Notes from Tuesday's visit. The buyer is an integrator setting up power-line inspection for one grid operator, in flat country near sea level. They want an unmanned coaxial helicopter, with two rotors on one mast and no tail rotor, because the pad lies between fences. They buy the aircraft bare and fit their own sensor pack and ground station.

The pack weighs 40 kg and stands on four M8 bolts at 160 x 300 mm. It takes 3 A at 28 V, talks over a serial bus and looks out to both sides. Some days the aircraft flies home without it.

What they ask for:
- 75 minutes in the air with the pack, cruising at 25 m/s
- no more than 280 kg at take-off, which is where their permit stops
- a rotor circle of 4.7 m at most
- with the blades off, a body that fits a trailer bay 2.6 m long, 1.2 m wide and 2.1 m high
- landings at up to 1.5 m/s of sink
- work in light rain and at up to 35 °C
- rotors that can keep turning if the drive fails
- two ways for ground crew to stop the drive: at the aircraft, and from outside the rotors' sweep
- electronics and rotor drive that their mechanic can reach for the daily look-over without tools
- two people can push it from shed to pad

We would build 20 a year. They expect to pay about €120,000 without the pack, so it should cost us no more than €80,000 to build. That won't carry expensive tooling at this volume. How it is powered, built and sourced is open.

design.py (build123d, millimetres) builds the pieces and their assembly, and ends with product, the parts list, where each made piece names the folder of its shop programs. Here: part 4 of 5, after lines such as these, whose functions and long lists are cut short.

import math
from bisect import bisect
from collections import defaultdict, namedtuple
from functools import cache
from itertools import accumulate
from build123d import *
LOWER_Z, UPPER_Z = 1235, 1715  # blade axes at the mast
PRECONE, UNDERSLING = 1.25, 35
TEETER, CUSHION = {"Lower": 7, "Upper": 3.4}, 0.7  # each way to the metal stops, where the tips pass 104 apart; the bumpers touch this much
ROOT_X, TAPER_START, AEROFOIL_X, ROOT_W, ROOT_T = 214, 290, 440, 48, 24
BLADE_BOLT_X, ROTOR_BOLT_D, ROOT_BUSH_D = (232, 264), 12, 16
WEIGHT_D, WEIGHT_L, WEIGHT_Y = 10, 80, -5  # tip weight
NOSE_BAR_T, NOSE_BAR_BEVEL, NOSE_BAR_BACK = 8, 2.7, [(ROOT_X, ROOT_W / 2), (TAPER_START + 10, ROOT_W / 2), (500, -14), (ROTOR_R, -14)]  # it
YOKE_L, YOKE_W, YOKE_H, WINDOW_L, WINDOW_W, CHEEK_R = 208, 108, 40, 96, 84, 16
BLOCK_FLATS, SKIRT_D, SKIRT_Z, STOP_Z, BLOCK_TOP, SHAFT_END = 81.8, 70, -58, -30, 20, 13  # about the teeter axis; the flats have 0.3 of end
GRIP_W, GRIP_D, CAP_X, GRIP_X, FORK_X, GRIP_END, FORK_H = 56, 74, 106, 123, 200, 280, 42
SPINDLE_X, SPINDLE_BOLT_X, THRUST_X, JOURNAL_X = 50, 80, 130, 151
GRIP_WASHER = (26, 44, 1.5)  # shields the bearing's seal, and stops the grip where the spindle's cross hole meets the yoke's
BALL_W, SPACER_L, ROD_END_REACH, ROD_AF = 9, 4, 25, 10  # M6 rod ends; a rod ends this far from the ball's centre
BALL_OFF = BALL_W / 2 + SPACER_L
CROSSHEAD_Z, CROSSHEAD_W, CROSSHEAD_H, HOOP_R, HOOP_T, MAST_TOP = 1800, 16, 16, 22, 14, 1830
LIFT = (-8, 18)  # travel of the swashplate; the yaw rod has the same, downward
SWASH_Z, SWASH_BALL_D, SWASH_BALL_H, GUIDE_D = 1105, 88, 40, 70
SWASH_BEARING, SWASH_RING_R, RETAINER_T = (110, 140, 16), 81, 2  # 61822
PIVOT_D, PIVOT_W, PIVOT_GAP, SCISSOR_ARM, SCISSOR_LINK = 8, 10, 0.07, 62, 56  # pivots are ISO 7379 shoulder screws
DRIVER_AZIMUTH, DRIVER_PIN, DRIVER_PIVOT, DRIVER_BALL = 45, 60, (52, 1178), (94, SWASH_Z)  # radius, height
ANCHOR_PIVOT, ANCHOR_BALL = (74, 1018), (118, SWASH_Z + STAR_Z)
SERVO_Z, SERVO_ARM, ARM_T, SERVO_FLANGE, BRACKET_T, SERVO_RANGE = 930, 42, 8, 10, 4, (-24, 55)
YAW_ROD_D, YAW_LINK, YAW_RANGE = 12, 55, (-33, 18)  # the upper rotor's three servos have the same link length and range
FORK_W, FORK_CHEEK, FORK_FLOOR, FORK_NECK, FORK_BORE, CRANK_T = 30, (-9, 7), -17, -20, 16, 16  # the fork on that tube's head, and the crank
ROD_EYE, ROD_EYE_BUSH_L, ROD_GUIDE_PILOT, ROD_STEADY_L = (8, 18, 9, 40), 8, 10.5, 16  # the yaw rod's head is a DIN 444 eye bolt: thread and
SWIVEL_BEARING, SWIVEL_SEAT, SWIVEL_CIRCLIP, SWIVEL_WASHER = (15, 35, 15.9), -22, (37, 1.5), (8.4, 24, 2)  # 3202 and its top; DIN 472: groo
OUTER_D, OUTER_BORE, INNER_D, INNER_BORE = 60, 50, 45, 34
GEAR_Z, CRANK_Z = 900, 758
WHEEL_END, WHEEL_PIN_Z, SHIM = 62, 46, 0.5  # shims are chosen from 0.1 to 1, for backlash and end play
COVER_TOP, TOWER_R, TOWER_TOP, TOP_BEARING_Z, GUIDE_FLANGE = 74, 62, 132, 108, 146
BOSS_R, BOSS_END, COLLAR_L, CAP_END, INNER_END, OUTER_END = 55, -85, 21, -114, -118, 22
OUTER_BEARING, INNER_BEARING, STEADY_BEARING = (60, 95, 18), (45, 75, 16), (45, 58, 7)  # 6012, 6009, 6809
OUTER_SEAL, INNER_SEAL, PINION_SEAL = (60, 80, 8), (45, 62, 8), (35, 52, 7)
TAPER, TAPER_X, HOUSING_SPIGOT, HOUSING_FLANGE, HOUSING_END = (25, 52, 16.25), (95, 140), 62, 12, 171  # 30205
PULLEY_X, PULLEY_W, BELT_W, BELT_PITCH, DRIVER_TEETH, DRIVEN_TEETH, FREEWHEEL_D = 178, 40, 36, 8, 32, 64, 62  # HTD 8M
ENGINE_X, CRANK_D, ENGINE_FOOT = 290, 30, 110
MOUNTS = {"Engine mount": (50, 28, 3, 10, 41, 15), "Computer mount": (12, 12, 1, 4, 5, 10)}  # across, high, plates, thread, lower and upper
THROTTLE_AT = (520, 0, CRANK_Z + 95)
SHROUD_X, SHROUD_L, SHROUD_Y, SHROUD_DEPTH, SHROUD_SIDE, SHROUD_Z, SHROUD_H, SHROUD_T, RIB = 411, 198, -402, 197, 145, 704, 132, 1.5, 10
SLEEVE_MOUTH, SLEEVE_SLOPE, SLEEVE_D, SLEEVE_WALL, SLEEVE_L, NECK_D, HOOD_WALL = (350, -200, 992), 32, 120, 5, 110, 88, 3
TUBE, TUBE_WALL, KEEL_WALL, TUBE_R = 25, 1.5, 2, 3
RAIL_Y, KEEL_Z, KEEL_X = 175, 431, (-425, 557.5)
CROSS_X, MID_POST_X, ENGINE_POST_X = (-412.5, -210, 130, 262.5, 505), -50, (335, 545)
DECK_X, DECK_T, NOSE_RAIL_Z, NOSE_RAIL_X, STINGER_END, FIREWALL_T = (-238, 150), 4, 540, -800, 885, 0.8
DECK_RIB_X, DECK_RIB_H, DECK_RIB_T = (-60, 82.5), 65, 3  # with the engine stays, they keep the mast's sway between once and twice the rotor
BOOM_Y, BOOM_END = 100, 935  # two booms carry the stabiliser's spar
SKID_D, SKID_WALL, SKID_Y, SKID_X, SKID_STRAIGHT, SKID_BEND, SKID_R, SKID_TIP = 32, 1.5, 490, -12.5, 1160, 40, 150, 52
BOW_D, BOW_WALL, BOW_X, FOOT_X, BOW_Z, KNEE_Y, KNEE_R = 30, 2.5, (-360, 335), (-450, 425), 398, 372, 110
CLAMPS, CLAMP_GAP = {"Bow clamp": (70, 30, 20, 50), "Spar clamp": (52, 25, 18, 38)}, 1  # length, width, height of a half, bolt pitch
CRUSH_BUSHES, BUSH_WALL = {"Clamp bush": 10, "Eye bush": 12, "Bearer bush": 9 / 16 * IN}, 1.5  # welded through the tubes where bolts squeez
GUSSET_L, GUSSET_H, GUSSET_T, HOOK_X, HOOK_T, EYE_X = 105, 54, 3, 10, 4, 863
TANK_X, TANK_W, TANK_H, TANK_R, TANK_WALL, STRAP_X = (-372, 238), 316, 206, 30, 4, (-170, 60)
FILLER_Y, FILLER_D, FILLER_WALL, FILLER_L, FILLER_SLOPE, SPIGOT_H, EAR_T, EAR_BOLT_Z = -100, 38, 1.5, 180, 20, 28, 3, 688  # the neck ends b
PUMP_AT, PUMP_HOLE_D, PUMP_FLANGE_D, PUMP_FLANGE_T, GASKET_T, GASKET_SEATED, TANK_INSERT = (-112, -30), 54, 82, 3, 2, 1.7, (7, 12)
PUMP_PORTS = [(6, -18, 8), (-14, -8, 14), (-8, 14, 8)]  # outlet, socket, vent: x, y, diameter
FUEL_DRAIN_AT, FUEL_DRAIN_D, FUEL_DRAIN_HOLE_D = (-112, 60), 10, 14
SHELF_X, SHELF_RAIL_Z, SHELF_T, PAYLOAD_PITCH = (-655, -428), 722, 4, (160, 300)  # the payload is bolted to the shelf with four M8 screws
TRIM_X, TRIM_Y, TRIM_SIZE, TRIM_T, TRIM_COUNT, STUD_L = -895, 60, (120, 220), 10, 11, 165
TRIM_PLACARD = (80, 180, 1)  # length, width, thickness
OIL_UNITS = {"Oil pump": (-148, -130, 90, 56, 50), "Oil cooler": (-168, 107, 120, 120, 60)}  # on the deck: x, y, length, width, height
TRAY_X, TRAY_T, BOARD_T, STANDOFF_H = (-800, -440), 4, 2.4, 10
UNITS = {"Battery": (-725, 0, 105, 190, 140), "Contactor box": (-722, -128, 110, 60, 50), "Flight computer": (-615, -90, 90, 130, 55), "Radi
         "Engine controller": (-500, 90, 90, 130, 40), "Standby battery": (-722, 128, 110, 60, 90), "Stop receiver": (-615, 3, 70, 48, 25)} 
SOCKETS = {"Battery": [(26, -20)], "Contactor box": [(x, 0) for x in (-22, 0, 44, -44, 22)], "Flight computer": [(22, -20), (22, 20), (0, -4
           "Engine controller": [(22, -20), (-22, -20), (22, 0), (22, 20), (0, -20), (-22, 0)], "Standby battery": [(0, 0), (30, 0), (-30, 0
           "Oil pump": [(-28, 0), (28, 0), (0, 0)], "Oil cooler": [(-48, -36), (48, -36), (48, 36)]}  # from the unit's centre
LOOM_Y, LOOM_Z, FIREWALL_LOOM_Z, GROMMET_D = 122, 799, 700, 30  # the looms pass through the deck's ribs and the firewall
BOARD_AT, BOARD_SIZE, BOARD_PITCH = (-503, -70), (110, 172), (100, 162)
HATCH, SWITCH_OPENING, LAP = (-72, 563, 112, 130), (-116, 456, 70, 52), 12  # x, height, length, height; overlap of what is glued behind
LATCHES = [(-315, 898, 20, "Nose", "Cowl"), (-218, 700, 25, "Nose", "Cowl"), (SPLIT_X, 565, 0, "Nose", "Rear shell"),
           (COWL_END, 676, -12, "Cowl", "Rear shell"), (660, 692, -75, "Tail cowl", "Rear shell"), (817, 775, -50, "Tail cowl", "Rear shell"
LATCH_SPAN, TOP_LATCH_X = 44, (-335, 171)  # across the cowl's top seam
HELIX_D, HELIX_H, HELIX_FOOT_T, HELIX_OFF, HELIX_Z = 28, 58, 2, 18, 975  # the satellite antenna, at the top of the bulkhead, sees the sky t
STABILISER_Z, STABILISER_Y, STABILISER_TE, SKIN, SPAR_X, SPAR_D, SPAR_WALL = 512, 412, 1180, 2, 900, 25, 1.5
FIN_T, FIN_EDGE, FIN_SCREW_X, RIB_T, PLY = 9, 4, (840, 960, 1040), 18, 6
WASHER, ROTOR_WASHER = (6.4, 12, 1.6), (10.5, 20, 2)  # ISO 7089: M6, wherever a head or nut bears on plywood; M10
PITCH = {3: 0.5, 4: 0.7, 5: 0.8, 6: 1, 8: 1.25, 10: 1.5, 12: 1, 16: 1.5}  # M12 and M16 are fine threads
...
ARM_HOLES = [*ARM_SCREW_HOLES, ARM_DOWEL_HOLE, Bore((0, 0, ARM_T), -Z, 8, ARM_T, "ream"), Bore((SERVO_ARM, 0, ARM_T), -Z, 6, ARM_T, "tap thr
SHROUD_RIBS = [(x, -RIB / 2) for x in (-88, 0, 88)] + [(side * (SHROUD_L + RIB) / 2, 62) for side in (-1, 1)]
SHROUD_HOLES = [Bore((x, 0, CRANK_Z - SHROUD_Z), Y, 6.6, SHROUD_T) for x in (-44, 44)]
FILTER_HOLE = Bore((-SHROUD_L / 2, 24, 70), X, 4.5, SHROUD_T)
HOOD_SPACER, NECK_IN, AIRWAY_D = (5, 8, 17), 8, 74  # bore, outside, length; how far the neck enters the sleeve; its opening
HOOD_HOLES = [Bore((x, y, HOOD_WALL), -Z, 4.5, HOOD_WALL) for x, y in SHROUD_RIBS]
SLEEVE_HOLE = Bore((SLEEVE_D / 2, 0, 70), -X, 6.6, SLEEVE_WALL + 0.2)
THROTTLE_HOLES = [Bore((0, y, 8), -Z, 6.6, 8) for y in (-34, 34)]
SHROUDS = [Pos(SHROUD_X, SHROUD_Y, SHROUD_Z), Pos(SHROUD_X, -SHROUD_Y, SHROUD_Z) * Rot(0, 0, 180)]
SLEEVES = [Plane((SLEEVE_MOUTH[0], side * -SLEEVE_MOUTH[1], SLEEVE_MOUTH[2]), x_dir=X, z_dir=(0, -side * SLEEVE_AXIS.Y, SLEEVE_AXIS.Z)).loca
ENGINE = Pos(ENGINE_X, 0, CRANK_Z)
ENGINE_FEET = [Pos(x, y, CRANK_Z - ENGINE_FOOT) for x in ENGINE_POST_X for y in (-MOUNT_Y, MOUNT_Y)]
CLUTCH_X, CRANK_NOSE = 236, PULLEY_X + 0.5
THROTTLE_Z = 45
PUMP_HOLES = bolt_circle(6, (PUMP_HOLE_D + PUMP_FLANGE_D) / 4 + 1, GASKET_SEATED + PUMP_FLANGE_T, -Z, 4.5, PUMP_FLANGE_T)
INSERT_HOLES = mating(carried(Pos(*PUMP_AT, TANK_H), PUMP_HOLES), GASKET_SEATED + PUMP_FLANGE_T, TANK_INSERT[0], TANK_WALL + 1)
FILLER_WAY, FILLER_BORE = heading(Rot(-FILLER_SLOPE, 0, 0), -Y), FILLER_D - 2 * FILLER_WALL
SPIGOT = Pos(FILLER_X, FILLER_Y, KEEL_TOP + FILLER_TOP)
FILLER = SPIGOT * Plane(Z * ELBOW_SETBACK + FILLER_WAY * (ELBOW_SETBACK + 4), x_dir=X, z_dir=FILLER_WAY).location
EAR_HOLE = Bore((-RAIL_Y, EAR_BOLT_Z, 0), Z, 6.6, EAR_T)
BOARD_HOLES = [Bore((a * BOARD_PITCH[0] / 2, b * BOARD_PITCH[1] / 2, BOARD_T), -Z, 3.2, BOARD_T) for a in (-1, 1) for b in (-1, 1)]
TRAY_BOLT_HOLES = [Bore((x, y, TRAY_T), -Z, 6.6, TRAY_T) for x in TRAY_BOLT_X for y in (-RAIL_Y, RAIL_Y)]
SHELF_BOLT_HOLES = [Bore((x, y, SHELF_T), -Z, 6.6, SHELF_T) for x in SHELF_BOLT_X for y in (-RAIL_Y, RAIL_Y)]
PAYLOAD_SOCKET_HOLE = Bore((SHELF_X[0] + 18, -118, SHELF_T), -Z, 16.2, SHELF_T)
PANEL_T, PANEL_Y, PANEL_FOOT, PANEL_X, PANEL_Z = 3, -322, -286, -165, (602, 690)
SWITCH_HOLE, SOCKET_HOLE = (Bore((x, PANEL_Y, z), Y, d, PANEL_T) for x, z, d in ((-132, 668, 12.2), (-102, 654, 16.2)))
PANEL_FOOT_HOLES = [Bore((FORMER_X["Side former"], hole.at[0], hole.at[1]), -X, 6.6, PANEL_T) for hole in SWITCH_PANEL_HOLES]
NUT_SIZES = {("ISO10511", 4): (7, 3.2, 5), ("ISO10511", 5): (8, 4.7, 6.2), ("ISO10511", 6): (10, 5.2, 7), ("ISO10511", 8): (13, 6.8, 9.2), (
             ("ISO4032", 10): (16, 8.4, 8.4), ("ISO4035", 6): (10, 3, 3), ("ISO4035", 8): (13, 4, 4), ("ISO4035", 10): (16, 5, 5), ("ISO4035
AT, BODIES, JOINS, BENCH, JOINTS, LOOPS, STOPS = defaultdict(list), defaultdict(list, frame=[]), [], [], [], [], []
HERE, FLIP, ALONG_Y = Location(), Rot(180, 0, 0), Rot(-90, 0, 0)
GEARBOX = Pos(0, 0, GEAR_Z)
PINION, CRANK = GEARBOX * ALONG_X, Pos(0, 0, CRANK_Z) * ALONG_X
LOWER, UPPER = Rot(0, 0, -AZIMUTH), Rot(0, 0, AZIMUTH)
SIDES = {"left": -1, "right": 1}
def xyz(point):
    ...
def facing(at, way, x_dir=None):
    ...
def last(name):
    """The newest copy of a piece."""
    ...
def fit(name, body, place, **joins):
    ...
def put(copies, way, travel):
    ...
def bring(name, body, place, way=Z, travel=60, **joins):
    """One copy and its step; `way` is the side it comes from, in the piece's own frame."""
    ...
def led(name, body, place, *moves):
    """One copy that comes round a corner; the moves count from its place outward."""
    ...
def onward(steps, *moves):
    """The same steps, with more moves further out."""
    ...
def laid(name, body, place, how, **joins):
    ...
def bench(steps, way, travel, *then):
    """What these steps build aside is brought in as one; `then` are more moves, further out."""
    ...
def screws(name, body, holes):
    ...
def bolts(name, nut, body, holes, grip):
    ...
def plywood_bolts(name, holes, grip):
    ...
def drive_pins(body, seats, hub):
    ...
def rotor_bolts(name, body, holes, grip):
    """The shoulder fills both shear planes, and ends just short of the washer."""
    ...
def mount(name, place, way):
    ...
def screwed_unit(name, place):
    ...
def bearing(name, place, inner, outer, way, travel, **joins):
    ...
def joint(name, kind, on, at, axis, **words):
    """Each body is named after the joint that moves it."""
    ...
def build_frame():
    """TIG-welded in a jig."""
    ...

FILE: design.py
def build_landing_gear():
    steps = [bring("Skid", "frame", Pos(SKID_X, y, SKID_D / 2)) for y in (-SKID_Y, SKID_Y)]
    skids = [step["put"][0] for step in steps]
    for foot, turn in zip(FOOT_X, (0, 180)):
        bow = Pos(foot, 0, SKID_D / 2) * Rot(0, 0, turn) * Rot(0, BOW_LEAN, 0)
        steps.append(put([fit("Bow", "frame", bow, weld=skids)], Z, 60))
        for side in (-1, 1):
            at, outward = (bow * Pos(0, side * SKID_Y, 0)).position, -polar(1, turn)
            leg = heading(bow * Rot(side * BOW_SPLAY, 0, 0), Z)
            steps.append(bring("Gusset", "frame", facing(at, outward.cross(leg), outward) * Pos(0, 0, -GUSSET_T / 2), X + Y, weld=("Bow", skids[at.Y > 0])))
    steps += [bring("Wheel hook", "frame", facing((HOOK_X, y + HOOK_T / 2, SKID_D), -Y, X), Y, weld=skid) for y, skid in zip((-SKID_Y, SKID_Y), skids)]
    steps += [bring("Tube plug", "frame", at * facing(skid_path() @ end, (skid_path() % end) * (2 * end - 1)), press=skid) for at, skid in zip(AT["Skid"], skids) for end in (0, 1)]
    seats = [Pos(x, y, BOW_Z) for x in BOW_X for y in (-RAIL_Y, RAIL_Y)]
    steps += [bring("Bow clamp", "frame", seat * half * Pos(0, 0, CLAMP_GAP / 2)) for seat in seats for half in (HERE, FLIP)]
    holes = [Bore((x, y, KEEL_TOP), -Z, 0, 0) for x in CLAMP_BOLT_X for y in (-RAIL_Y, RAIL_Y)]
    return [bench(steps, -Z, 60), *bolts("Clamp bolt", "Clamp nut", "frame", holes, TUBE + 2 * CLAMPS["Bow clamp"][2] + CLAMP_GAP)]


def build_engine():
    shaft = joint("engine", "hinge", "frame", ENGINE.position, X)
    steps = [put([fit("Engine", "frame", ENGINE), fit("Crankshaft", shaft, CRANK)], Z, 60),
             bring("Key", shaft, CRANK * Pos(CRANK_D / 2, 0, CLUTCH_X + 23), X),
             put([fit("Clutch hub", shaft, CRANK), fit("Clutch drum", shaft, CRANK)], -X, 115),
             *screws("Clutch screw", shaft, [Bore((PULLEY_X - 6, 0, CRANK_Z), X, 0, 0)])]
    steps += [mount("Engine mount", at, -Z) for at in ENGINE_FEET]
    spindle = Pos(THROTTLE_AT) * Pos(0, 0, THROTTLE_Z)
    throttle = joint("throttle", "hinge", "frame", spindle.position, X, range=[0, 80])
    steps += [put([fit("Throttle body", "frame", Pos(THROTTLE_AT)), fit("Throttle valve", throttle, spindle)], Z, 30), *screws("Throttle screw", "frame", carried(Pos(THROTTLE_AT), THROTTLE_HOLES))]
    seats = [Pos(at.position.X, at.position.Y, BEARER_Z + HALF) for at in ENGINE_FEET]
    return [*[bring("Mount shim", "frame", at) for at in seats], bench(steps, Z, 540), *[led("Mount nut", "frame", at * Pos(0, 0, -TUBE) * FLIP, -Z * 40, X * 45, -Z * 250) for at in seats]]


def build_gearbox():
    pinion, lower, upper = (joint(name, "hinge", "frame", GEARBOX.position, axis) for name, axis in (("pinion", X), ("lower rotor", Z), ("upper rotor", Z)))
    inner, outer = GEARBOX * UPPER, GEARBOX * LOWER

    def level(z):
        return Pos(0, 0, GEAR_Z + z)

    def o_ring(name, frame, holder):
        return laid(name, "frame", frame * Pos(0, 0, O_RING_AT[name]), "opened", press=holder)  # stretched into its groove

    inner_shaft = [bring("Inner shaft", upper, inner), bring("Lower bevel wheel", upper, inner * FLIP, Z, 104, press="Inner shaft"),
                   *drive_pins(upper, carried(inner, pin_seats(4, WHEEL_HUBS["Lower"][1], -WHEEL_PIN_Z, INNER_D)), "Lower bevel wheel"), bring("Inner shim", upper, level(-WHEEL_END), -Z, 64),
                   bring("Rod bush", upper, level(INNER_END) * FLIP, press="Inner shaft"), bring("Rod bush", upper, level(INNER_TOP), press="Inner shaft")]
    steps = [bring("Gear case", "frame", GEARBOX), bearing("Inner bearing", level(-WHEEL_END - INNER_BEARING[2]), upper, "frame", -Z, 30, press="Gear case"),
             bench(inner_shaft, Z, 190), bring("Inner shim", upper, level(COLLAR_TOP), -Z), bring("Shaft collar", upper, inner, -Z), *drive_pins(upper, carried(inner, COLLAR_HOLES), "Shaft collar"),
             bench([bring("Bottom cap", "frame", GEARBOX), bring("Inner seal", "frame", level(CAP_END + 4), press="Bottom cap"), o_ring("Cap O-ring", GEARBOX, "Bottom cap")], -Z, 50),
             *screws("Bottom cap screw", "frame", carried(GEARBOX, BOTTOM_CAP_HOLES))]
    cartridge = [bring("Pinion housing", "frame", PINION), o_ring("Housing O-ring", PINION, "Pinion housing"),
                 bearing("Taper bearing", PINION * Pos(0, 0, TAPER_X[0] + TAPER[2]) * FLIP, pinion, "frame", Z, 30, press="Pinion housing"),
                 bench([bring("Bevel pinion", pinion, PINION), bring("Pinion shim", pinion, PINION * Pos(0, 0, TAPER_X[0] - SHIM), Z, 150)], -X, 150),
                 bearing("Taper bearing", PINION * Pos(0, 0, TAPER_X[1]), pinion, "frame", Z, 110, press="Pinion housing"),
                 bring("Seal sleeve", pinion, PINION * Pos(0, 0, TAPER_X[1] + TAPER[2]), Z, 90, glue="Bevel pinion"),
                 bring("Pinion seal", "frame", PINION * Pos(0, 0, HOUSING_END - 1) * FLIP, -Z, 80, press="Pinion housing"),
                 bring("Key", pinion, PINION * Pos(TAPER[0] / 2, 0, PULLEY_X + PULLEY_W / 2), X)]
    hub = PINION * Pos(0, 0, PULLEY_X)
    pulley = [bring("Freewheel", pinion, hub),
              bring("Key", pinion, hub * Pos(FREEWHEEL_D / 2, 0, PULLEY_W / 2), X), bring("Driven pulley", pinion, hub, press="Freewheel")]
    steps += [bench(cartridge, X, 60), *screws("Housing screw", "frame", carried(PINION, HOUSING_HOLES)), bench(pulley, X, 70),
              *[bring("Pinion nut", pinion, hub * Pos(0, 0, PULLEY_W + k * NUT_SIZES["ISO4035", 20][2]), Z, 30) for k in range(2)]]
    cover = [bring("Gear cover", "frame", GEARBOX), o_ring("Cover O-ring", GEARBOX, "Gear cover"),
             bearing("Outer bearing", level(WHEEL_END), lower, "frame", -Z, 40, press="Gear cover"), bring("Bearing spacer", lower, level(WHEEL_END + OUTER_BEARING[2])),
             bearing("Outer bearing", level(TOP_BEARING_Z), lower, "frame", Z, 40, press="Gear cover"), bring("Outer shim", lower, level(OUTER_SHOULDER - SHIM)),
             bring("Outer shaft", lower, outer, Z, 120, press=("Outer bearing inner ring-1", "Outer bearing inner ring-2")), bring("Outer shim", lower, level(WHEEL_END - SHIM), -Z),
             bring("Upper bevel wheel", lower, outer, -Z, press="Outer shaft"), *drive_pins(lower, carried(outer, pin_seats(4, WHEEL_HUBS["Upper"][1], WHEEL_PIN_Z, OUTER_D)), "Upper bevel wheel"),
             bench([bring("Swash guide", "frame", GEARBOX), bring("Outer seal", "frame", level(TOWER_TOP + OUTER_SEAL[2]) * FLIP, press="Swash guide")], Z, 270),
             *screws("Guide screw", "frame", carried(GEARBOX, GUIDE_HOLES))]
    steps += [bench(cover, Z, 860), *screws("Cover screw", "frame", carried(GEARBOX, COVER_HOLES)),
              bring("Anchor post", "frame", GEARBOX), *screws("Anchor screw", "frame", carried(GEARBOX, ANCHOR_HOLES)),
              *[bring(name, "frame", GEARBOX * facing(hole.at, -hole.along), Z, 25) for name, (hole, *_) in PLUGS.items()]]
    JOINS.extend([f"{name} bearing inner ring-1", "Inner shaft-1", "press"] for name in ("Inner", "Steady"))
    belt = laid("Belt", "frame", CRANK * Pos(0, 0, PULLEY_X + (PULLEY_W - BELT_W) / 2), "wound")  # endless: it is looped over both pulleys before the engine is drawn down on its shims
    return [bench(steps, Z, 260), *screws("Case screw", "frame", DECK_CASE_HOLES), belt]


def ball_centre(hole):
    return Vector(hole.at) - hole.along * BALL_OFF

def rod_end(body, hole, holder, toward, left=False):
    """A rod end of `body`, its stud along `toward`, whose ball is screwed to a tapped hole of `holder`."""
    centre = ball_centre(hole)
    eye, ball = facing(centre, -toward, toward.cross(hole.along)), facing(centre, hole.along) * Rot(90, 0, 0)
    nut, end = ("Left jam nut", "Left rod end") if left else ("Jam nut", "Rod end")
    return [bring(nut, body, eye * Pos(0, 0, -ROD_END_REACH), Z, 10), put([fit(end, body, eye), fit(f"{end} ball", holder, ball)], -toward, 20)]


def spacer(holder, hole):
    return bring("Ball spacer", holder, facing(hole.at, -hole.along), Z, 10)


def ball_screw(holder, hole, name="Ball screw"):
    return screws(name, holder, mating([hole], -SPACER_L - BALL_W, 0, 0))


def control_rod(name, body, foot, head):
    """The steps on the bench for a rod between two tapped holes, each given with its body."""
    start, end = ball_centre(foot[1]), ball_centre(head[1])
    way = (end - start).normalized()
    joint(body, "ball", foot[0], start, way)
    LOOPS.append({"between": [body, head[0]], "at": xyz(end), "axis": xyz(way), "type": "ball"})
    return [bring(name, body, facing(start + way * ROD_END_REACH, way, foot[1].along.cross(way))), *rod_end(body, foot[1], foot[0], way), *rod_end(body, head[1], head[0], -way, left=True)]


def scissors(name, frame, pivot, ball, base, holder, bow):
    """Two links in the frame's xz plane; the knee stands outward."""
    start, end = Vector(pivot[0], 0, pivot[1]), Vector(ball[0], 0, ball[1])
    span = (end - start).length
    angle = math.degrees(math.acos((SCISSOR_ARM ** 2 + span ** 2 - SCISSOR_LINK ** 2) / (2 * SCISSOR_ARM * span)))
    knee = start + heading(Rot(0, bow * angle, 0), (end - start).normalized()) * SCISSOR_ARM
    upper, lower, side = frame * facing(start, Y, knee - start), frame * facing(knee, Y, end - knee), heading(frame, Y)
    arm = joint(f"{name} arm", "hinge", base, upper.position, side)
    link = joint(f"{name} link", "hinge", arm, lower.position, side)
    hole, = carried(frame, [Bore(end - Y * BALL_OFF, -Y, 0, 0)])
    LOOPS.append({"between": [link, holder], "at": xyz(ball_centre(hole)), "axis": xyz(side), "type": "ball"})
    return [spacer(holder, hole), bench([bring("Scissor link", link, lower * Pos(0, 0, -PIVOT_W / 2)), *rod_end(link, hole, holder, -heading(lower, X))], side, 30), *ball_screw(holder, hole),
            bring("Scissor arm", arm, upper * Pos(0, 0, PIVOT_W / 2 + PIVOT_GAP), Z, 20), *[bring("Pivot screw", body, at * Pos(0, 0, PIVOT_W / 2), Z, 25) for body, at in ((base, upper), (link, lower))]]


SWASH = Pos(0, 0, SWASH_Z)


def build_swashplate():
    ball = joint("swash lift", "slide", "frame", SWASH.position, Z, range=list(LIFT))
    star = joint("swash star", "ball", ball, SWASH.position, Z)
    ring = joint("swash ring", "hinge", star, SWASH.position, Z)
    turning_half = [bring("Swash ring", ring, SWASH * LOWER), bearing("Swash bearing", SWASH * Pos(0, 0, -SWASH_BEARING[2] / 2), star, ring, Z, 30, press="Swash ring"),
                    bring("Bearing retainer", ring, SWASH * LOWER * Pos(0, 0, SWASH_BEARING[2] / 2)), *screws("Retainer screw", ring, carried(SWASH * LOWER, RETAINER_HOLES))]
    steps = [bring("Swash star", star, SWASH), bring("Swash ball", ball, SWASH), bench(turning_half, Z, 50), bring("Swash clamp", star, SWASH),
             *screws("Swash screw", star, carried(SWASH, SWASH_SCREW_HOLES))]
    driver = LOWER * Rot(0, 0, DRIVER_AZIMUTH)
    collar = driver * Pos(0, 0, DRIVER_PIVOT[1])
    STOPS.extend({"joint": ball, "at": end, "between": ["Swash ball-1", stop]} for end, stop in zip(LIFT, ("Swash guide-1", "Swash circlip-1")))
    return [bench(steps, Z, 700), bring("Swash circlip", "frame", GEARBOX * Pos(0, 0, CIRCLIP_Z), Z, 640, snap="Swash guide"),
            bring("Driver collar", "lower rotor", collar, Z, 610), *drive_pins("lower rotor", carried(collar, DRIVER_HOLES[3:]), "Driver collar"),
            *screws("Collar screw", "lower rotor", carried(collar, DRIVER_HOLES[1:3])),
            *scissors("anchor", HERE, ANCHOR_PIVOT, ANCHOR_BALL, "frame", star, 1), *scissors("driver", driver, DRIVER_PIVOT, DRIVER_BALL, "lower rotor", ring, -1)]


def servo(name, place, turn, travel=20):
    """The servo comes from behind its bracket; the arm follows from the front."""
    arm = place * Rot(0, 0, turn) * Pos(0, 0, SERVO_FLANGE)
    output = joint(name, "hinge", "frame", place.position, heading(arm, X).cross(Z), range=list(SERVO_RANGE if turn == 90 else YAW_RANGE))
    return arm, [put([fit("Servo", "frame", place), fit("Servo output", output, place * Rot(0, 0, turn))], -heading(place, Z), travel), *screws("Servo screw", "frame", carried(place, SERVO_HOLES)),
                 bench([bring("Servo arm", output, arm), bring("Arm dowel", output, arm * facing(ARM_DOWEL_HOLE.at, ARM_DOWEL_HOLE.along), -Z, 20, press="Servo arm")], heading(arm, Z), 10),
                 *screws("Arm screw", output, carried(arm, ARM_SCREW_HOLES))]


SERVO_NAMES = ("front servo", "right servo", "left servo", "yaw servo", "upper right servo", "upper left servo")


def build_swash_servos():
    steps = []
    for name, place, head in zip(SERVO_NAMES, SWASH_SERVOS, carried(SWASH, STAR_BALL_HOLES)):
        unit = [bring("Servo bracket", "frame", place)]
        arm, fitting = servo(name, place, 90)
        foot, = carried(arm, ARM_HOLES[-1:])
        unit += [*fitting, spacer(name, foot), bench(control_rod("Servo rod", f"{name} rod", (name, foot), ("swash star", head)), -foot.along, 20), *ball_screw(name, foot, "Arm ball screw")]
        holes, aside = carried(place, BRACKET_FOOT_HOLES), min(heading(place, Y), heading(place, -Y), key=lambda way: way.X)
        steps += [spacer("swash star", head), bench(unit, -head.along, 120), *ball_screw("swash star", head),
                  *[led("Bracket screw", "frame", facing(hole.at - Z * DECK_T, -Z), -Z * 300, -Y * 500) for hole in holes],
                  *[led("Bracket nut", "frame", facing(hole.at + Z * BRACKET_T, Z), Z * 14, aside * 150) for hole in holes]]
    return steps


def build_hub(name, turn, height):
    upper, rotor, hub = name == "Upper", f"{name.lower()} rotor", turn * Pos(0, 0, height)
    pivot, clear = hub * Pos(0, 0, UNDERSLING), MAST_TOP - height
    yoke = joint(f"{name.lower()} teeter", "hinge", rotor, pivot.position, heading(hub, Y), range=[-TEETER[name], TEETER[name]], holds_by="load")
    core = [bring(f"{name} teeter block", rotor, pivot), bring(f"{name} bumper", rotor, pivot * Pos(0, 0, SKIRT_Z), -Z, glue=f"{name} teeter block")]
    if not upper:
        core.append(bearing("Steady bearing", GEARBOX * Pos(0, 0, STEADY_Z), "upper rotor", rotor, Z, 20, press="Lower teeter block"))
    head = [bring("Yoke", yoke, hub), *[bring("Teeter bush", yoke, pivot * facing(Y * side * WINDOW_W / 2, -Y * side), Z, 15, press="Yoke") for side in (-1, 1)]]
    STOPS.extend({"joint": yoke, "at": end, "between": [last("Yoke"), last(f"{name} teeter block")]} for end in (-TEETER[name], TEETER[name]))
    for k, frame in enumerate(BLADE_FRAMES, 1):
        at = hub * frame
        along, grip = at * ALONG_X, joint(f"{name.lower()} blade {k}", "hinge", yoke, at.position, heading(at, X if upper else -X))
        thrust = along * Pos(0, 0, THRUST_X)
        unit = [bring("Spindle", yoke, along), put([fit("Thrust shaft washer", yoke, thrust), fit("Thrust housing washer", grip, thrust)], -heading(at, X), 100),
                bench([bring("Grip cap", grip, along), bring("Inner needle bearing", grip, along * Pos(0, 0, CAP_X + 1), -Z, 25, press="Grip cap")], -heading(at, X), 90),
                bench([bring("Grip", grip, along), bring("Outer needle bearing", grip, along * Pos(0, 0, JOURNAL_X), -Z, press="Grip")], heading(at, X), 70),
                *screws("Grip cap screw", grip, carried(along, GRIP_CAP_HOLES)), bring("Pitch horn", grip, at, -Y), *screws("Horn screw", grip, carried(at, HORN_HOLES)),
                bring("Grease nipple", grip, at * facing(NIPPLE_HOLE.at, Y), Z, 10), bring("Grip washer", grip, along * Pos(0, 0, CAP_X - GRIP_WASHER[2]), -Z)]
        head += [bench(unit, heading(at, X), 110), *rotor_bolts("Spindle bolt", yoke, carried(at, [SPINDLE_BOLT]), GRIP_W)]
    return [bench(core, Z, clear), *drive_pins(rotor, carried(pivot, block_pin_seats(name)), f"{name} teeter block"), bench(head, Z, clear),
            *[bring(f"{name} trunnion", rotor, pivot * facing((0, 0, 0), Y * side, Z), Z, 45) for side in (-1, 1)], *screws("Keeper screw", rotor, carried(pivot, keeper_holes(name))),
            *([] if upper else [laid("Rain collar", "upper rotor", pivot * Pos(0, 0, BLOCK_TOPS[name] + 2), "opened", press="Inner shaft")])]


CROSSHEAD, ROD_FOOT, SWIVEL = UPPER * Pos(0, 0, CROSSHEAD_Z), UPPER * Pos(0, 0, YAW_ROD_Z), Pos(0, 0, SWIVEL_Z)


def eye_at(frame, centre, along):
    """What rod_end takes for a ball with this centre and bore."""
    return carried(frame, [Bore(Vector(centre) + along * BALL_OFF, along, 0, 0)])[0]


def build_yaw_control():
    """Rod, tube and crosshead go down the mast as one; crank, hub and swivel follow from below."""
    across_arm = heading(UPPER, X)
    tube = joint("cyclic tube", "slide", "upper rotor", CROSSHEAD.position, Z, range=list(CYCLIC_RANGE))
    beam = joint("crosshead", "hinge", tube, (CROSSHEAD * Pos(0, CYCLIC_ARM)).position, across_arm)
    rod = joint("yaw rod", "hinge", beam, CROSSHEAD.position, across_arm)
    hub = joint("swivel hub", "ball", rod, SWIVEL.position, Z)
    swivel = joint("yaw swivel", "hinge", hub, SWIVEL.position, Z)
    foot_eye, crank_eye = eye_at(SWIVEL * UPPER, (0, 0, 0), Y), eye_at(SWIVEL * UPPER, (0, CYCLIC_ARM, 0), -Y)
    LOOPS.append({"between": [hub, tube], "at": xyz(ball_centre(crank_eye)), "axis": xyz(Z), "type": "ball"})
    STOPS.extend({"joint": tube, "at": end, "between": pair} for end, pair in zip(CYCLIC_RANGE, (["Cyclic fork-1", "Upper teeter block-1"], ["Cyclic crank-1", "Rod bush-1"])))
    rocker = [bring("Yaw rod", rod, ROD_FOOT), bring("Rod eye nut", rod, ROD_FOOT * Pos(0, 0, YAW_ROD_L), Z, 10), bring("Rod eye", rod, CROSSHEAD, Z, 25),
              bring("Rod eye bush", rod, CROSSHEAD * facing((-ROD_EYE_BUSH_L / 2, 0, 0), X), Z, 15, press="Rod eye"), bring("Crosshead", beam, CROSSHEAD),
              *[bring("Crosshead bush", beam, CROSSHEAD * facing((side * CROSSHEAD_W / 2, CYCLIC_ARM, 0), X * side), Z, 15, press="Crosshead") for side in (-1, 1)],
              bring("Crosshead pin", beam, CROSSHEAD * facing(CROSSHEAD_PIN_HOLE.at, CROSSHEAD_PIN_HOLE.along), -Z, 25, press="Crosshead")]
    top = [bring("Cyclic tube", tube, ROD_FOOT), bring("Cyclic fork", tube, CROSSHEAD, solder="Cyclic tube"), bench(rocker, Z, CYCLIC_L + 40),
           bring("Fork bolt", tube, CROSSHEAD * facing((-FORK_W / 2, CYCLIC_ARM, 0), X), Z, FORK_W + 15),
           *[bring(name, tube, CROSSHEAD * facing((-FORK_W / 2 - off, CYCLIC_ARM, 0), -X), Z, 20) for name, off in (("Washer", 0), ("Clamp nut", WASHER[2]))],
           bring("Rod steady", rod, ROD_FOOT * Pos(0, 0, YAW_ROD_L / 2), -Z, YAW_ROD_L / 2 + 30, press="Yaw rod"),
           bring("Rod guide", tube, ROD_FOOT, -Z, 30, press="Cyclic tube"), *rod_end(rod, foot_eye, hub, Z)]
    hoop = UPPER * Pos(0, 0, UPPER_Z + UNDERSLING)
    crank = [bring("Cyclic crank", tube, ROD_FOOT, clamp="Cyclic tube"), *rod_end(tube, crank_eye, hub, Z)]
    seat = SWIVEL * Pos(0, 0, SWIVEL_FOOT)
    bottom = [bring("Swivel", swivel, SWIVEL), bearing("Swivel bearing", seat, hub, swivel, -Z, 30, press="Swivel"), bring("Swivel circlip", swivel, seat * FLIP, Z, 25, snap="Swivel"),
              bring("Swivel hub", hub, SWIVEL * UPPER, Z, 30, press="Swivel bearing inner ring"), bring("Swivel washer", hub, seat * FLIP, Z, 20),
              bring("Rod screw", hub, seat * FLIP * Pos(0, 0, SWIVEL_WASHER[2]), Z, 40)]
    return [bench(top, Z, 1080), bring("Hoop", "upper rotor", hoop), *screws("Hoop screw", "upper rotor", carried(hoop, HOOP_HOLES)),
            bench(crank, -Z, 60), *drive_pins(tube, carried(ROD_FOOT, CRANK_PIN_SEATS), "Cyclic crank"), *bolts("Crank bolt", "Clamp nut", tube, carried(ROD_FOOT, [CRANK_BOLT_HOLE]), CRANK_W),
            bench(bottom, -Z, 30), *[bring("Ball spacer", hub, SWIVEL * UPPER * facing(Y * y, Y, X), X, 30) for y in (-BALL_OFF, BALL_W / 2, HUB_FLAT)],
            *bolts("Crank bolt", "Clamp nut", hub, mating([crank_eye], -SPACER_L - BALL_W, 0, 0), BALL_W + SPACER_L + 2 * HUB_FLAT)]


def build_upper_servos():
    steps, swivel = [], "yaw swivel"
    for name, place, foot in zip(SERVO_NAMES[3:], UPPER_SERVOS, carried(SWIVEL, SWIVEL_HOLES)):
        arm, fitting = servo(name, place, 180, 16)
        head, = carried(arm, ARM_HOLES[-1:])
        if name == "yaw servo":
            body, pivot = joint("yaw link", "hinge", name, head.at, Y), facing(head.at, -head.along, -Z)
            link = [bring("Yaw link", body, pivot * Pos(0, 0, PIVOT_GAP)), *rod_end(body, foot, swivel, Z)]
            fixing = [bring("Pivot screw", name, pivot, Z, 25)]
        else:
            body, eye = joint(f"{name} rod", "ball", name, ball_centre(head), -Z), Pos(ball_centre(head))
            link = [put([fit("Female rod end", body, eye), fit("Female rod end ball", name, eye)], Z, 20), *rod_end(body, foot, swivel, Z)]
            fitting.append(spacer(name, head))
            fixing = ball_screw(name, head, "Arm ball screw")
        LOOPS.append({"between": [body, swivel], "at": xyz(ball_centre(foot)), "axis": xyz(Z), "type": "ball"})
        inward, away, down = heading(place, Z), heading(place, X), -Z * 150  # all come up through the empty tank bay
        between = inward * 6, away * 25, down, -X * 300
        steps += [*onward(fitting[:1], down, -inward * 300), *onward(fitting[1:], *between), spacer(swivel, foot), bench(link, away, 20, -Z * 90),
                  *onward(fixing, *between), *ball_screw(swivel, foot)]
    return steps


def build_pitch_links():
    steps = []
    for name, hub, holder, holes in (("Lower", LOWER * Pos(0, 0, LOWER_Z), "swash ring", carried(SWASH * LOWER, RING_BALL_HOLES)), ("Upper", UPPER * Pos(0, 0, UPPER_Z), "crosshead", carried(CROSSHEAD, CROSSHEAD_BALL_HOLES))):
        for k, (frame, foot) in enumerate(zip(BLADE_FRAMES, holes[::-1]), 1):
            grip, (head,) = f"{name.lower()} blade {k}", carried(hub * frame, [HORN_BALL_HOLE])
            rod = control_rod(f"{name} pitch rod", f"{name.lower()} pitch link {k}", (holder, foot), (grip, head))
            steps += [spacer(holder, foot), spacer(grip, head), bench(rod, -foot.along, 40), *ball_screw(holder, foot), *ball_screw(grip, head)]
    return steps


def build_blades():
    steps = []
    for name, hub, side in (("lower", LOWER * Pos(0, 0, LOWER_Z), HERE), ("upper", UPPER * Pos(0, 0, UPPER_Z), FLIP)):
        for k, frame in enumerate(BLADE_FRAMES, 1):
            at, grip = hub * frame, f"{name} blade {k}"
            blade = [bring("Blade", grip, at * side), bring("Nose bar", grip, at * side * Pos(0, 0, -NOSE_BAR_T / 2), -Y, glue="Blade"),
                     *[bring("Root bush", grip, at * Pos(x, 0, -ROOT_T / 2), glue=("Blade", "Nose bar")) for x in BLADE_BOLT_X],
                     bring("Tip weight", grip, at * side * facing(WEIGHT_HOLE.at, WEIGHT_HOLE.along), -Z, WEIGHT_L + 5, glue="Blade")]
            steps += [bench(blade, heading(at, X), 80), *rotor_bolts("Blade bolt", grip, carried(at, BLADE_HOLES), FORK_H)]
    return steps


def build_shrouds():
    steps = []
    for side, at, mouth in zip(SIDES, SHROUDS, SLEEVES):
        steps += [bring("Air sleeve", "frame", mouth, -Z, SLEEVE_L), *screws("Shroud screw", "frame", carried(mouth, [SLEEVE_HOLE])), bring("Sleeve seal", "frame", mouth * Pos(0, 0, NECK_IN - 4), -Z, 25)]
        holes = mating(carried(at * Pos(0, 0, SHROUD_H), HOOD_HOLES), -HOOD_SPACER[2], 0, 0)
        box = [bring("Shroud box", "frame", at), *[bring("Shroud rib", "frame", at * Pos(x, y, 0), weld="Shroud box") for x, y in SHROUD_RIBS],
               bring(f"Hood {side}", "frame", at * Pos(0, 0, SHROUD_H)), *[bring("Hood spacer", "frame", facing(hole.at, hole.along), -Z, 20) for hole in holes], *screws("Hood screw", "frame", holes)]
        if side == "left":
            box += [bring("Fuel filter", "frame", at * facing(FILTER_HOLE.at, -X, -Y)), *bolts("Filter screw", "Filter nut", "frame", mating(carried(at, [FILTER_HOLE]), -3, 0, 0), 3 + SHROUD_T)]
        steps += [bench(box, -heading(at, Y), 220), *screws("Shroud screw", "frame", carried(at, SHROUD_HOLES))]
    return steps


BOARD, PUMP, SHELF = Pos(*BOARD_AT, TRAY_Z + STANDOFF_H), Pos(*PUMP_AT, KEEL_TOP + TANK_H), Pos(0, 0, SHELF_RAIL_Z + HALF)
HELIX = Vector(BULKHEAD_X - HELIX_OFF, 0, HELIX_Z)


def unit_place(name):
    return Pos(*OIL_UNITS[name][:2], DECK_Z) if name in OIL_UNITS else Pos(*UNITS[name][:2], TRAY_Z + MOUNTS["Computer mount"][1] * (name == "Flight computer"))


def build_tank():
    floor, ear = Pos(0, 0, KEEL_TOP), Plane.YZ.offset(MID_POST_X - HALF - EAR_T).location
    drain = floor * Pos(*FUEL_DRAIN_AT)
    tank = [bring("Tank", "frame", floor), *[bring("Tank insert", "frame", floor * Pos(hole.at), Z, 20, press="Tank") for hole in INSERT_HOLES],
            bring("Pump gasket", "frame", PUMP), bring("Fuel pump", "frame", PUMP, Z, TANK_H), *screws("Pump screw", "frame", carried(PUMP, PUMP_HOLES)),
            bring("Filler hose", "frame", SPIGOT, Z, 30, press="Tank"),
            *[laid("Hose clip", "frame", at, "opened", clamp="Filler hose") for at in (SPIGOT * Pos(0, 0, -13), FILLER * Pos(0, 0, 17))]]
    neck = [bring("Filler neck", "frame", FILLER, press="Filler hose"), bring("Filler ear", "frame", ear, Z, 20, weld="Filler neck"),
            put([fit("Fuel cap", "frame", FILLER * Pos(0, 0, FILLER_L)), fit("Fuel cap seal", "frame", FILLER * Pos(0, 0, FILLER_L) * FLIP, press="Filler neck")], FILLER_WAY, 30)]
    return [bench(tank, -X, 401, Z * 115, -X * 800), *[laid("Tank strap", "frame", Pos(x, 0, 0), "tied", tie=("Tank", "Longeron-1", "Longeron-2")) for x in STRAP_X],
            bring("Drain grommet", "frame", drain, -Z, 20, snap="Tank"), bring("Fuel drain", "frame", drain, -Z, 20, press="Drain grommet"),
            bench(neck, FILLER_WAY, 120), *bolts("Tray bolt", "Panel nut", "frame", carried(ear, [EAR_HOLE]), EAR_T + TUBE)]


def build_nose_bay():
    bulkhead, floor = Plane.YZ.offset(BULKHEAD_X).location, Pos(0, 0, TRAY_Z - TRAY_T)
    steps = [bring("Bulkhead", "frame", bulkhead, Y, 400), laid("Grommet", "frame", bulkhead * Pos(*LOOM_HOLE[:2]), "opened"),
             *plywood_bolts("Panel bolt", carried(bulkhead, BULKHEAD_HOLES), PLY + TUBE), bring("Satellite antenna", "frame", Pos(HELIX), -X, 20, glue="Bulkhead")]
    tray = [bring("Tray", "frame", floor), *[step for name in UNITS if name != "Flight computer" for step in screwed_unit(name, unit_place(name))]]
    feet, holes = carried(unit_place("Flight computer"), unit_holes("Flight computer")), carried(BOARD, BOARD_HOLES)
    tray += [*[mount("Computer mount", Pos(foot.at - Z * foot.depth), Z) for foot in feet], bring("Flight computer", "frame", unit_place("Flight computer")),
             *[bring("Computer nut", "frame", Pos(foot.at)) for foot in feet],
             *[bring("Standoff", "frame", Pos(hole.at.X, hole.at.Y, TRAY_Z)) for hole in holes], bring("Power board", "frame", BOARD), *screws("Board screw", "frame", holes)]
    from_below = [Bore(hole.at - Z * (TRAY_T + TUBE), Z, 0, 0) for hole in carried(floor, TRAY_BOLT_HOLES)]
    outlet = SHELF * Pos(PAYLOAD_SOCKET_HOLE.at)
    shelf = [bring("Payload shelf", "frame", SHELF), bring("Payload socket", "frame", outlet, -Z, 30), bring("Ground socket nut", "frame", outlet, Z, 20)]
    steps += [bench(tray, Z, 5, -X * 500), *bolts("Tray bolt", "Panel nut", "frame", from_below, TRAY_T + TUBE),
              bench(shelf, Z, 60), *bolts("Tray bolt", "Panel nut", "frame", carried(SHELF, SHELF_BOLT_HOLES), SHELF_T + TUBE)]
    seat = Pos(TRIM_X, 0, NOSE_RAIL_Z + HALF)
    steps += [bring("Trim weight", "frame", seat * Pos(0, 0, k * TRIM_T)) for k in range(TRIM_COUNT)]
    steps.append(bring("Trim placard", "frame", seat * Pos(0, 0, TRIM_COUNT * TRIM_T)))
    for y in (-TRIM_Y, TRIM_Y):
        stud = [bring("Stud", "frame", seat * Pos(0, y, STUD_L - TUBE - 14)), bring("Trim nut", "frame", seat * Pos(0, y, -TUBE) * FLIP, Z, 20)]
        steps += [bench(stud, -Z, STUD_L), bring("Trim nut", "frame", seat * Pos(0, y, TRIM_COUNT * TRIM_T + TRIM_PLACARD[2]), Z, 40)]
    return steps

def build_shell():
    steps, formers = [], defaultdict(list)
    for name, x in FORMER_X.items():
        for side, turn in zip(SIDES, (HERE, Pos(2 * x + PLY, 0, 0) * Rot(0, 0, 180))):
            holes = [Bore((x + PLY, -SIDES[side] * hole.at[0], hole.at[1]), -X, 0, 0) for hole in FORMER_HOLES]
            steps += [bring(name, "frame", turn * Plane.YZ.offset(x).location, -X), *plywood_bolts("Panel bolt", holes, PLY + TUBE)]
            formers[side].append(last(name))
    panel = [bring("Switch panel", "frame", HERE)]
    for name, hole in (("Stop switch", SWITCH_HOLE), ("Ground socket", SOCKET_HOLE)):
        panel += [bring(name, "frame", facing(hole.at, -Y), -Z, 30), bring(f"{name} nut", "frame", facing(hole.at, -Y), Z, 20)]
    steps += [bench(panel, -Y, 60), *plywood_bolts("Switch panel bolt", mating(PANEL_FOOT_HOLES, -PLY, 0, 0), PLY + PANEL_T)]
    middle = Pos(0, 0, STABILISER_Z)
    ribs = [facing((0, y, STABILISER_Z), -Y, X) for y in (RIB_T - STABILISER_Y, STABILISER_Y)]
    tail = [bring("Spar", "frame", middle * Pos(SPAR_X, -SPAR_L / 2, 0) * ALONG_Y), *[bring("Tip rib", "frame", at, -Z * side, glue="Spar") for at, side in zip(ribs, SIDES.values())],
            *[bring("Stabiliser skin", "frame", middle * half, Z, 100, glue=("Tip rib-1", "Tip rib-2")) for half in (HERE, FLIP)]]
    skins = ["Stabiliser skin-1", "Stabiliser skin-2"]
    JOINS.append([*skins, "glue"])
    seats, high = [middle * Pos(SPAR_X, y, 0) for y in (-BOOM_Y, BOOM_Y)], CLAMPS["Spar clamp"][2] + CLAMP_GAP / 2
    steps += [*[bring("Spar clamp", "frame", seat * FLIP * Pos(0, 0, CLAMP_GAP / 2), -Z) for seat in seats], bench(tail, Z, 30, X * 420),
              *[bring("Spar clamp", "frame", seat * Pos(0, 0, CLAMP_GAP / 2)) for seat in seats],
              *bolts("Spar bolt", "Clamp nut", "frame", [Bore((x, y, STABILISER_Z + high), -Z, 0, 0) for x in SPAR_BOLT_X for y in (-BOOM_Y, BOOM_Y)], 2 * high + TUBE)]

    def lips(panel, side, *names):
        return [bring(f"{name} {side}", "frame", HERE, -Y * SIDES[side], glue=f"{panel} {side}") for name in names]

    steps += [bench([bring(f"Rear shell {side}", "frame", HERE, glue=formers[side] + skins), *lips("Rear shell", side, "Split lip", "Tail lip")], Y * way, 450) for side, way in SIDES.items()]
    steps.append(bring("Antenna", "frame", antenna_plane().location, Z, 20, glue="Rear shell left"))
    JOINS.append(["Rear shell left-1", "Rear shell right-1", "glue"])
    for side in SIDES.values():
        face = side * (STABILISER_Y + FIN_T)
        steps += [bring("Fin", "frame", Plane.XZ.offset(-max(face, side * STABILISER_Y)).location, -Z * side), *screws("Fin screw", "frame", [Bore((x, face, STABILISER_Z), -Y * side, 0, 0) for x in FIN_SCREW_X])]
    for side, way in SIDES.items():  # each cowl half is hooked down behind the rear shell, and the nose then slides over its front lip
        cowl = [bring(f"Cowl {side}", "frame", HERE), *lips("Cowl", side, "Cowl lip", "Crown lip", "Waist lip")]
        if side == "left":
            cowl += [bring("Hatch frame", "frame", HERE, Y, glue="Cowl left"), *[bring("Hatch insert", "frame", facing(hole.at, -hole.along), Z, 15, press="Hatch frame") for hole in hatch_frame_holes()],
                     bring("Hatch", "frame", HERE, ABOVE.z_dir), *screws("Hatch screw", "frame", hatch_holes())]
        steps.append(bench(cowl, Z, 2 * LAP, Y * way * 300))
    halves = [bench([bring(f"Nose {side}", "frame", HERE), bring(f"Window {side}", "frame", HERE, -Y * way, glue=f"Nose {side}")], Y * way, 60) for side, way in SIDES.items()]
    JOINS.append(["Nose left-1", "Nose right-1", "glue"])
    tail_cowl = [bring("Tail cowl left", "frame", HERE), bring("Tail cowl right", "frame", HERE, Y, glue="Tail cowl left")]
    steps += [bench([*halves, bring("Nose fairing", "frame", HERE, glue=("Nose left", "Nose right"))], -X, 840), bench(tail_cowl, Z, 200)]
    for x in TOP_LATCH_X:
        steps.append(put([fit(name, "frame", top_latch_place(x, end), glue=f"Cowl {side}") for name, (side, end) in zip(("Latch", "Latch keeper"), SIDES.items())], Z, 20))
    for side, way in SIDES.items():
        for x, z, slope, *panels in LATCHES:
            pair = [fit(name, "frame", latch_place(x, z, slope, end, way), glue=f"{panel} {side}") for name, end, panel in zip(("Latch", "Latch keeper"), (-1, 1), panels)]
            steps.append(put(pair, heading(AT["Latch"][-1], Z), 20))
    return steps


def build():
    return [*build_frame(), *build_landing_gear(), *build_engine(), *build_gearbox(), *build_swashplate(), *build_swash_servos(), *build_hub("Lower", LOWER, LOWER_Z),
            *build_hub("Upper", UPPER, UPPER_Z), *build_yaw_control(), *build_upper_servos(), *build_pitch_links(), *[step for name in OIL_UNITS for step in screwed_unit(name, unit_place(name))],
            *build_tank(), *build_nose_bay(), *build_shell(), *build_shrouds(), *build_blades()]


def cable(d, *corners):
    """A run on the frame through these points, its corners rounded."""
    points, through = [Vector(corner) for corner in corners], []
    for k, (a, b) in enumerate(zip(points, points[1:])):
        way, cut = (b - a).normalized(), min(4 * d, (b - a).length / 2 - 0.5)
        through += [["frame", xyz(a + way * cut * (k > 0)), xyz(way)], ["frame", xyz(b - way * cut * (k < len(points) - 2)), xyz(way)]]
    return {"d": d, "finish": "black rubber", "through": through}


def plug(name, rise):
    """From a plug on the power board, upward."""
    foot = (BOARD * Pos(*BOARD_PLUGS[name], BOARD_T)).position
    return [foot + Z * 12, Vector(foot.X, foot.Y, rise)]


def socket(name, k, rise):
    top = (unit_place(name) * Pos(*SOCKETS[name][k], (UNITS | OIL_UNITS)[name][4] + 10)).position
    return [top, Vector(top.X, top.Y, rise)]


def ribs(side, k, count=3):
    """Place k of four in the grommets of one side: both deck ribs, then the firewall."""
    at = polar(6.5, 90 * k)
    return [Vector(x, side * (LOOM_Y + at.X), LOOM_Z + at.Y) for x in (DECK_RIB_X[0] - 90, (*DECK_RIB_X, FIREWALL_X)[count - 1] + 32)]


def low_grommet(side, k):
    """Place k of two in the firewall's lower grommet."""
    return [Vector(FIREWALL_X + past, side * LOOM_Y, FIREWALL_LOOM_Z + 11 * k - 5.5) for past in (-40, 32)]


def loom(k):
    """Place k in the bulkhead's hole, before and behind it: 12 round the rim from starboard, then 6 in the middle."""
    at = polar(25, 30 * k) if k < 12 else polar(12, 60 * k)
    return [Vector(x, LOOM_HOLE[0] + at.X, LOOM_HOLE[1] + at.Y) for x in (BULKHEAD_X - 32, BULKHEAD_X + 45)]


def servo_socket(place):
    return [(place * Pos(45, 0, -z)).position for z in (130, 88)]


def harness():
    front, right, left, yaw, upper_right, upper_left = (servo_socket(place) for place in (*SWASH_SERVOS, *UPPER_SERVOS))
    pickup, suction, feed = ([(GEARBOX * Pos(Vector(hole.at) - hole.along * (high + out))).position for out in (36, 0)]
                             for hole, _, _, high, *_ in (PLUGS[name] for name in ("Speed pickup", "Suction union", "Feed union")))
    inlet, outlet = ((SHROUDS[0] * facing(FILTER_HOLE.at, -X, -Y) * Pos(0, y, 13)).position for y in (-74, -8))
    fuel, pump, vent = ((PUMP * Pos(x, y, GASKET_SEATED + PUMP_FLANGE_T + 11)).position for x, y, _ in PUMP_PORTS)
    antenna = antenna_plane().origin

    def to_panel(hole, k, pole=Vector()):
        end = Vector(hole.at) + Y * 26 + pole
        return [(-270, -205 - 7 * k, 690), (end.X - 30, -205 - 7 * k, end.Z), end + Y * 45, end]

    runs = [cable(6, *plug("Front servo", 665), *loom(3), (-330, front[0].Y, front[0].Z), front[1]),
            cable(6, *plug("Right servo", 672), *loom(1), *ribs(1, 0, 1), (20, 200, 785), right[0] - Z * 90, *right),
            cable(6, *plug("Left servo", 658), *loom(5), *ribs(-1, 0, 2), (200, -140, 790), (200, -205, 790), left[0] - Z * 60, *left),
            cable(6, *plug("Yaw servo", 651), *loom(11), (-200, yaw[0].Y, yaw[0].Z), *yaw),
            cable(6, *plug("Upper right servo", 700), *loom(0.5), (-200, 140, 756), (-10, 140, 756), (20, upper_right[0].Y, upper_right[0].Z), *upper_right),
            cable(6, *plug("Upper left servo", 678), *loom(5.5), *ribs(-1, 3, 1), (15, -LOOM_Y, 785), (15, upper_left[0].Y, upper_left[0].Z), *upper_left),
            cable(5, *plug("Throttle", 680), *loom(14), *ribs(-1, 1), (292, -125, 870), (470, -125, 900), (640, -60, 904), (640, 0, 904), (THROTTLE_AT[0] + 62, 0, 904)),
            cable(5, *plug("Oil pump", 644), *loom(4), (-250, -130, 930), *socket("Oil pump", 0, 930)[::-1]),
            cable(5, *plug("Oil cooler", 690), *loom(2), (-280, 71, 940), *socket("Oil cooler", 0, 940)[::-1]),
            cable(7, *socket("Contactor box", 4, 700), (-500, 20, 700), *loom(0), *ribs(1, 3, 2), *low_grommet(1, 1), (500, 148, 680), (660, 125, 680), (670, 50, 720), (ENGINE_X + 325, 50, 720)),
            cable(9, *socket("Contactor box", 2, 714), (-500, 10, 714), *loom(13), *ribs(1, 1), (300, 128, 838), (ENGINE_X + 170, 130, 838)),
            cable(4, *socket("Engine controller", 3, 680), *loom(12), *ribs(1, 2), (296, 114, 824), (ENGINE_X + 170, 114, 824)),
            cable(9, *socket("Engine controller", 0, 672), *loom(17), (-200, 130, 725), (100, 122, 700), *low_grommet(1, 0), (310, 135, 680), (345, 140, 675), (345, 100, 675)),
            cable(5, *socket("Engine controller", 2, 660), *loom(9), (-200, pump.Y, pump.Z + 35), pump + Z * 35, pump),
            cable(4, *socket("Flight computer", 1, 706), *loom(2.5), (-300, 120, 960), (-150, 190, 950), *pickup),
            cable(3, *socket("Flight computer", 2, 722), (BULKHEAD_X - 3, -130, 722), (BULKHEAD_X - 3, -130, 800), HELIX - Z * 40, HELIX),
            cable(4, *socket("Engine controller", 4, 650), *loom(7), *to_panel(SWITCH_HOLE, 1, X * 5)),
            cable(4, *socket("Contactor box", 3, 722), (-560, -60, 722), *loom(6), *to_panel(SWITCH_HOLE, 2, Z * 5)),
            cable(4, *socket("Standby battery", 1, 700), *loom(16), *to_panel(SWITCH_HOLE, 3, -X * 5)),
            cable(6, *plug("Ground socket", 650), (-480, -30, 668), *loom(8), *to_panel(SOCKET_HOLE, 0)),
            cable(4, *socket("Stop receiver", 2, 690), *loom(15), *ribs(-1, 2), (286, -116, 880), (470, -118, 910), (700, -100, 860), antenna + Y * 40, antenna),
            cable(7, *plug("Battery", 686), *socket("Contactor box", 1, 686)[::-1]), cable(9, *socket("Contactor box", 0, 755), *socket("Battery", 0, 755)[::-1]),
            cable(7, *plug("Standby battery", 692), *socket("Standby battery", 0, 692)[::-1]), cable(4, *socket("Standby battery", 2, 712), (-660, 110, 712), *socket("Stop receiver", 0, 680)[::-1]),
            cable(4, *socket("Stop receiver", 1, 632), *socket("Engine controller", 5, 632)[::-1]),
            cable(6, *plug("Payload", 670), *[(SHELF * Pos(PAYLOAD_SOCKET_HOLE.at)).position - Z * down for down in (66, 26)])]
    runs += [cable(5, *plug(name, rise), *socket(name, k, rise)[::-1]) for name, k, rise in (("Flight computer", 0, 660), ("Radio modem", 0, 645), ("Engine controller", 1, 637))]
    hoses = [cable(9, fuel, fuel + Z * 40, (-30, -75, 700), (60, -LOOM_Y, 695), *low_grommet(-1, 0), (288, -230, 740), (inlet.X - 5, -325, 740), (inlet.X - 5, -345, inlet.Z - 28), inlet - Z * 28, inlet),
             cable(9, outlet, outlet + Z * 35, (275, -250, 830), (275, -115, 885), (330, -108, 878), (THROTTLE_AT[0], -106, 878), (THROTTLE_AT[0], -24, 878)),
             cable(7, vent, vent + Z * 90, (-185, -10, 755), (-185, 70, 695), (-135, 205, 695), (-135, 205, 420)),
             cable(10, *suction[::-1], (-60, -170, 935), *socket("Oil pump", 1, 935)[::-1]), cable(10, *socket("Oil pump", 2, 985), (-175, -70, 990), (-175, 20, 990), *socket("Oil cooler", 1, 985)[::-1]),
             cable(10, *socket("Oil cooler", 2, 985), (0, 165, 990), (110, 120, 990), *feed)]
    return runs + hoses


SHELL, BLADE, GEAR, BLACK, BRIGHT = "#a9a89c paint", "#e2c3a4 paint", "#4a4a46 paint", "black paint", "aluminium"
MADE = [("ASA", SHELL, [f"{name} {side}" for name in ("Nose", "Cowl", "Rear shell", "Tail cowl") for side in SIDES] + ["Hatch", "Stabiliser skin"]), ("PA12", SHELL, ["Nose fairing"]),
        ("acrylic", "clear", ["Window left", "Window right"]), ("PA6", "black plastic", ["Hood left", "Hood right"]),
        ("PA12", "grey plastic", ["Hatch frame"] + [f"{name} {side}" for name in LIPS for side in SIDES]),
        ("plywood", SHELL, ["Fin"]), ("plywood", "#3a2e2c paint", ["Bulkhead"]), ("plywood", "plywood", ["Tip rib", *FORMER_X]), ("spruce", BLADE, ["Blade"]),
        ("structural steel S355", GEAR, [*TUBES, *CRUSH_BUSHES, "Deck", "Yaw bracket", "Deck rib", "Stay", "Engine stay", "Trim weight", "Side shield"]), ("alloy steel 42CrMo4", GEAR, ["Skid", "Bow", "Gusset", "Wheel hook"]),
        ("steel DC01", GEAR, ["Firewall", "Rear shield"]), ("stainless steel 304", "stainless steel", ["Filler neck", "Filler ear"]),
        ("structural steel S355", "zinc steel", ["Servo bracket", "Bearing retainer", "Mount shim"]),
        ("aluminium 6061-T6", BRIGHT, ["Spar", "Bow clamp", "Gear case", "Gear cover", "Swash guide", "Bottom cap", "Pinion housing", "Anchor post", "Tray", "Spar clamp", "Payload shelf"]),
        ("aluminium 6061-T6", "#d8d2cc paint", ["Air sleeve"]), ("aluminium 6061-T6", BLACK, ["Shroud rib", "Hood spacer"]),
        ("aluminium 5052-H32", BLACK, ["Shroud box", "Switch panel"]),
        ("aluminium 7075-T6", BRIGHT, ["Yoke", "Lower teeter block", "Upper teeter block", "Grip", "Grip cap", "Pitch horn", "Crosshead", "Hoop", "Swivel", "Yaw link", "Swash star", "Swash clamp",
                                       "Swash ring", "Driver collar", "Scissor arm", "Scissor link", "Servo arm", "Driven pulley"]),
        ("alloy steel 42CrMo4", "#5a1c18 paint", ["Inner shaft"]), ("alloy steel 42CrMo4", "steel", ["Outer shaft", "Shaft collar", "Seal sleeve", "Root bush", "Bearing spacer", "Drive pin"]), ("alloy steel 42CrMo4", BLADE, ["Nose bar"]),
        ("alloy steel 42CrMo4", "blackened steel", ["Lower trunnion", "Upper trunnion", "Ball spacer"]), ("case-hardening steel 16MnCr5", "steel", ["Spindle"]),
        ("stainless steel 303", "stainless steel", [*ROD_CENTRES, "Yaw rod"]), ("brass C360", "brass", ["Tip weight"]),
        ("phosphor bronze", "bronze", ["Swash ball", "Rod bush"]), ("rubber NBR", "black rubber", ["Lower bumper", "Upper bumper", "Pump gasket"]), ("foam", "black foam", ["Sleeve seal"]),
        ("silicone", "#5a1c18 rubber", ["Rain collar"]), ("HDPE", "white plastic", ["Tank"]), ("FR4", "green", ["Power board"]),
        ("stainless steel 304", "stainless steel", ["Cyclic tube", "Cyclic fork"]), ("aluminium 7075-T6", BRIGHT, ["Cyclic crank"]), ("alloy steel 42CrMo4", "blackened steel", ["Swivel hub"]),
        ("phosphor bronze", "bronze", ["Rod guide"]), ("acetal (POM)", "white plastic", ["Rod steady"]), ("structural steel S355", GEAR, ["Cyclic bracket"])]


def thread(d, start, end, male=True, pitch=None):
    return {"male": male, "d": d, "pitch": pitch or PITCH[d], "from": [0, 0, start], "to": [0, 0, end]}


def tapped(holes):
    return [{"male": False, "d": hole.d, "pitch": PITCH[hole.d], "from": xyz(hole.at), "to": xyz(Vector(hole.at) + hole.along * hole.depth)} for hole in holes if hole.kind.startswith("tap")]


def sold(name, material, finish, **parts):
    """A bought unit: each of its pieces with its grams, or its grams and threads."""
    entries = {}
    for piece, facts in parts.items():
        grams, threads = facts if isinstance(facts, tuple) else (facts, None)
        entries[piece.replace("_", " ")] = {"bought": name, "material": material, "finish": finish, "grams": grams, **({"threads": threads} if threads else {})}
    return entries
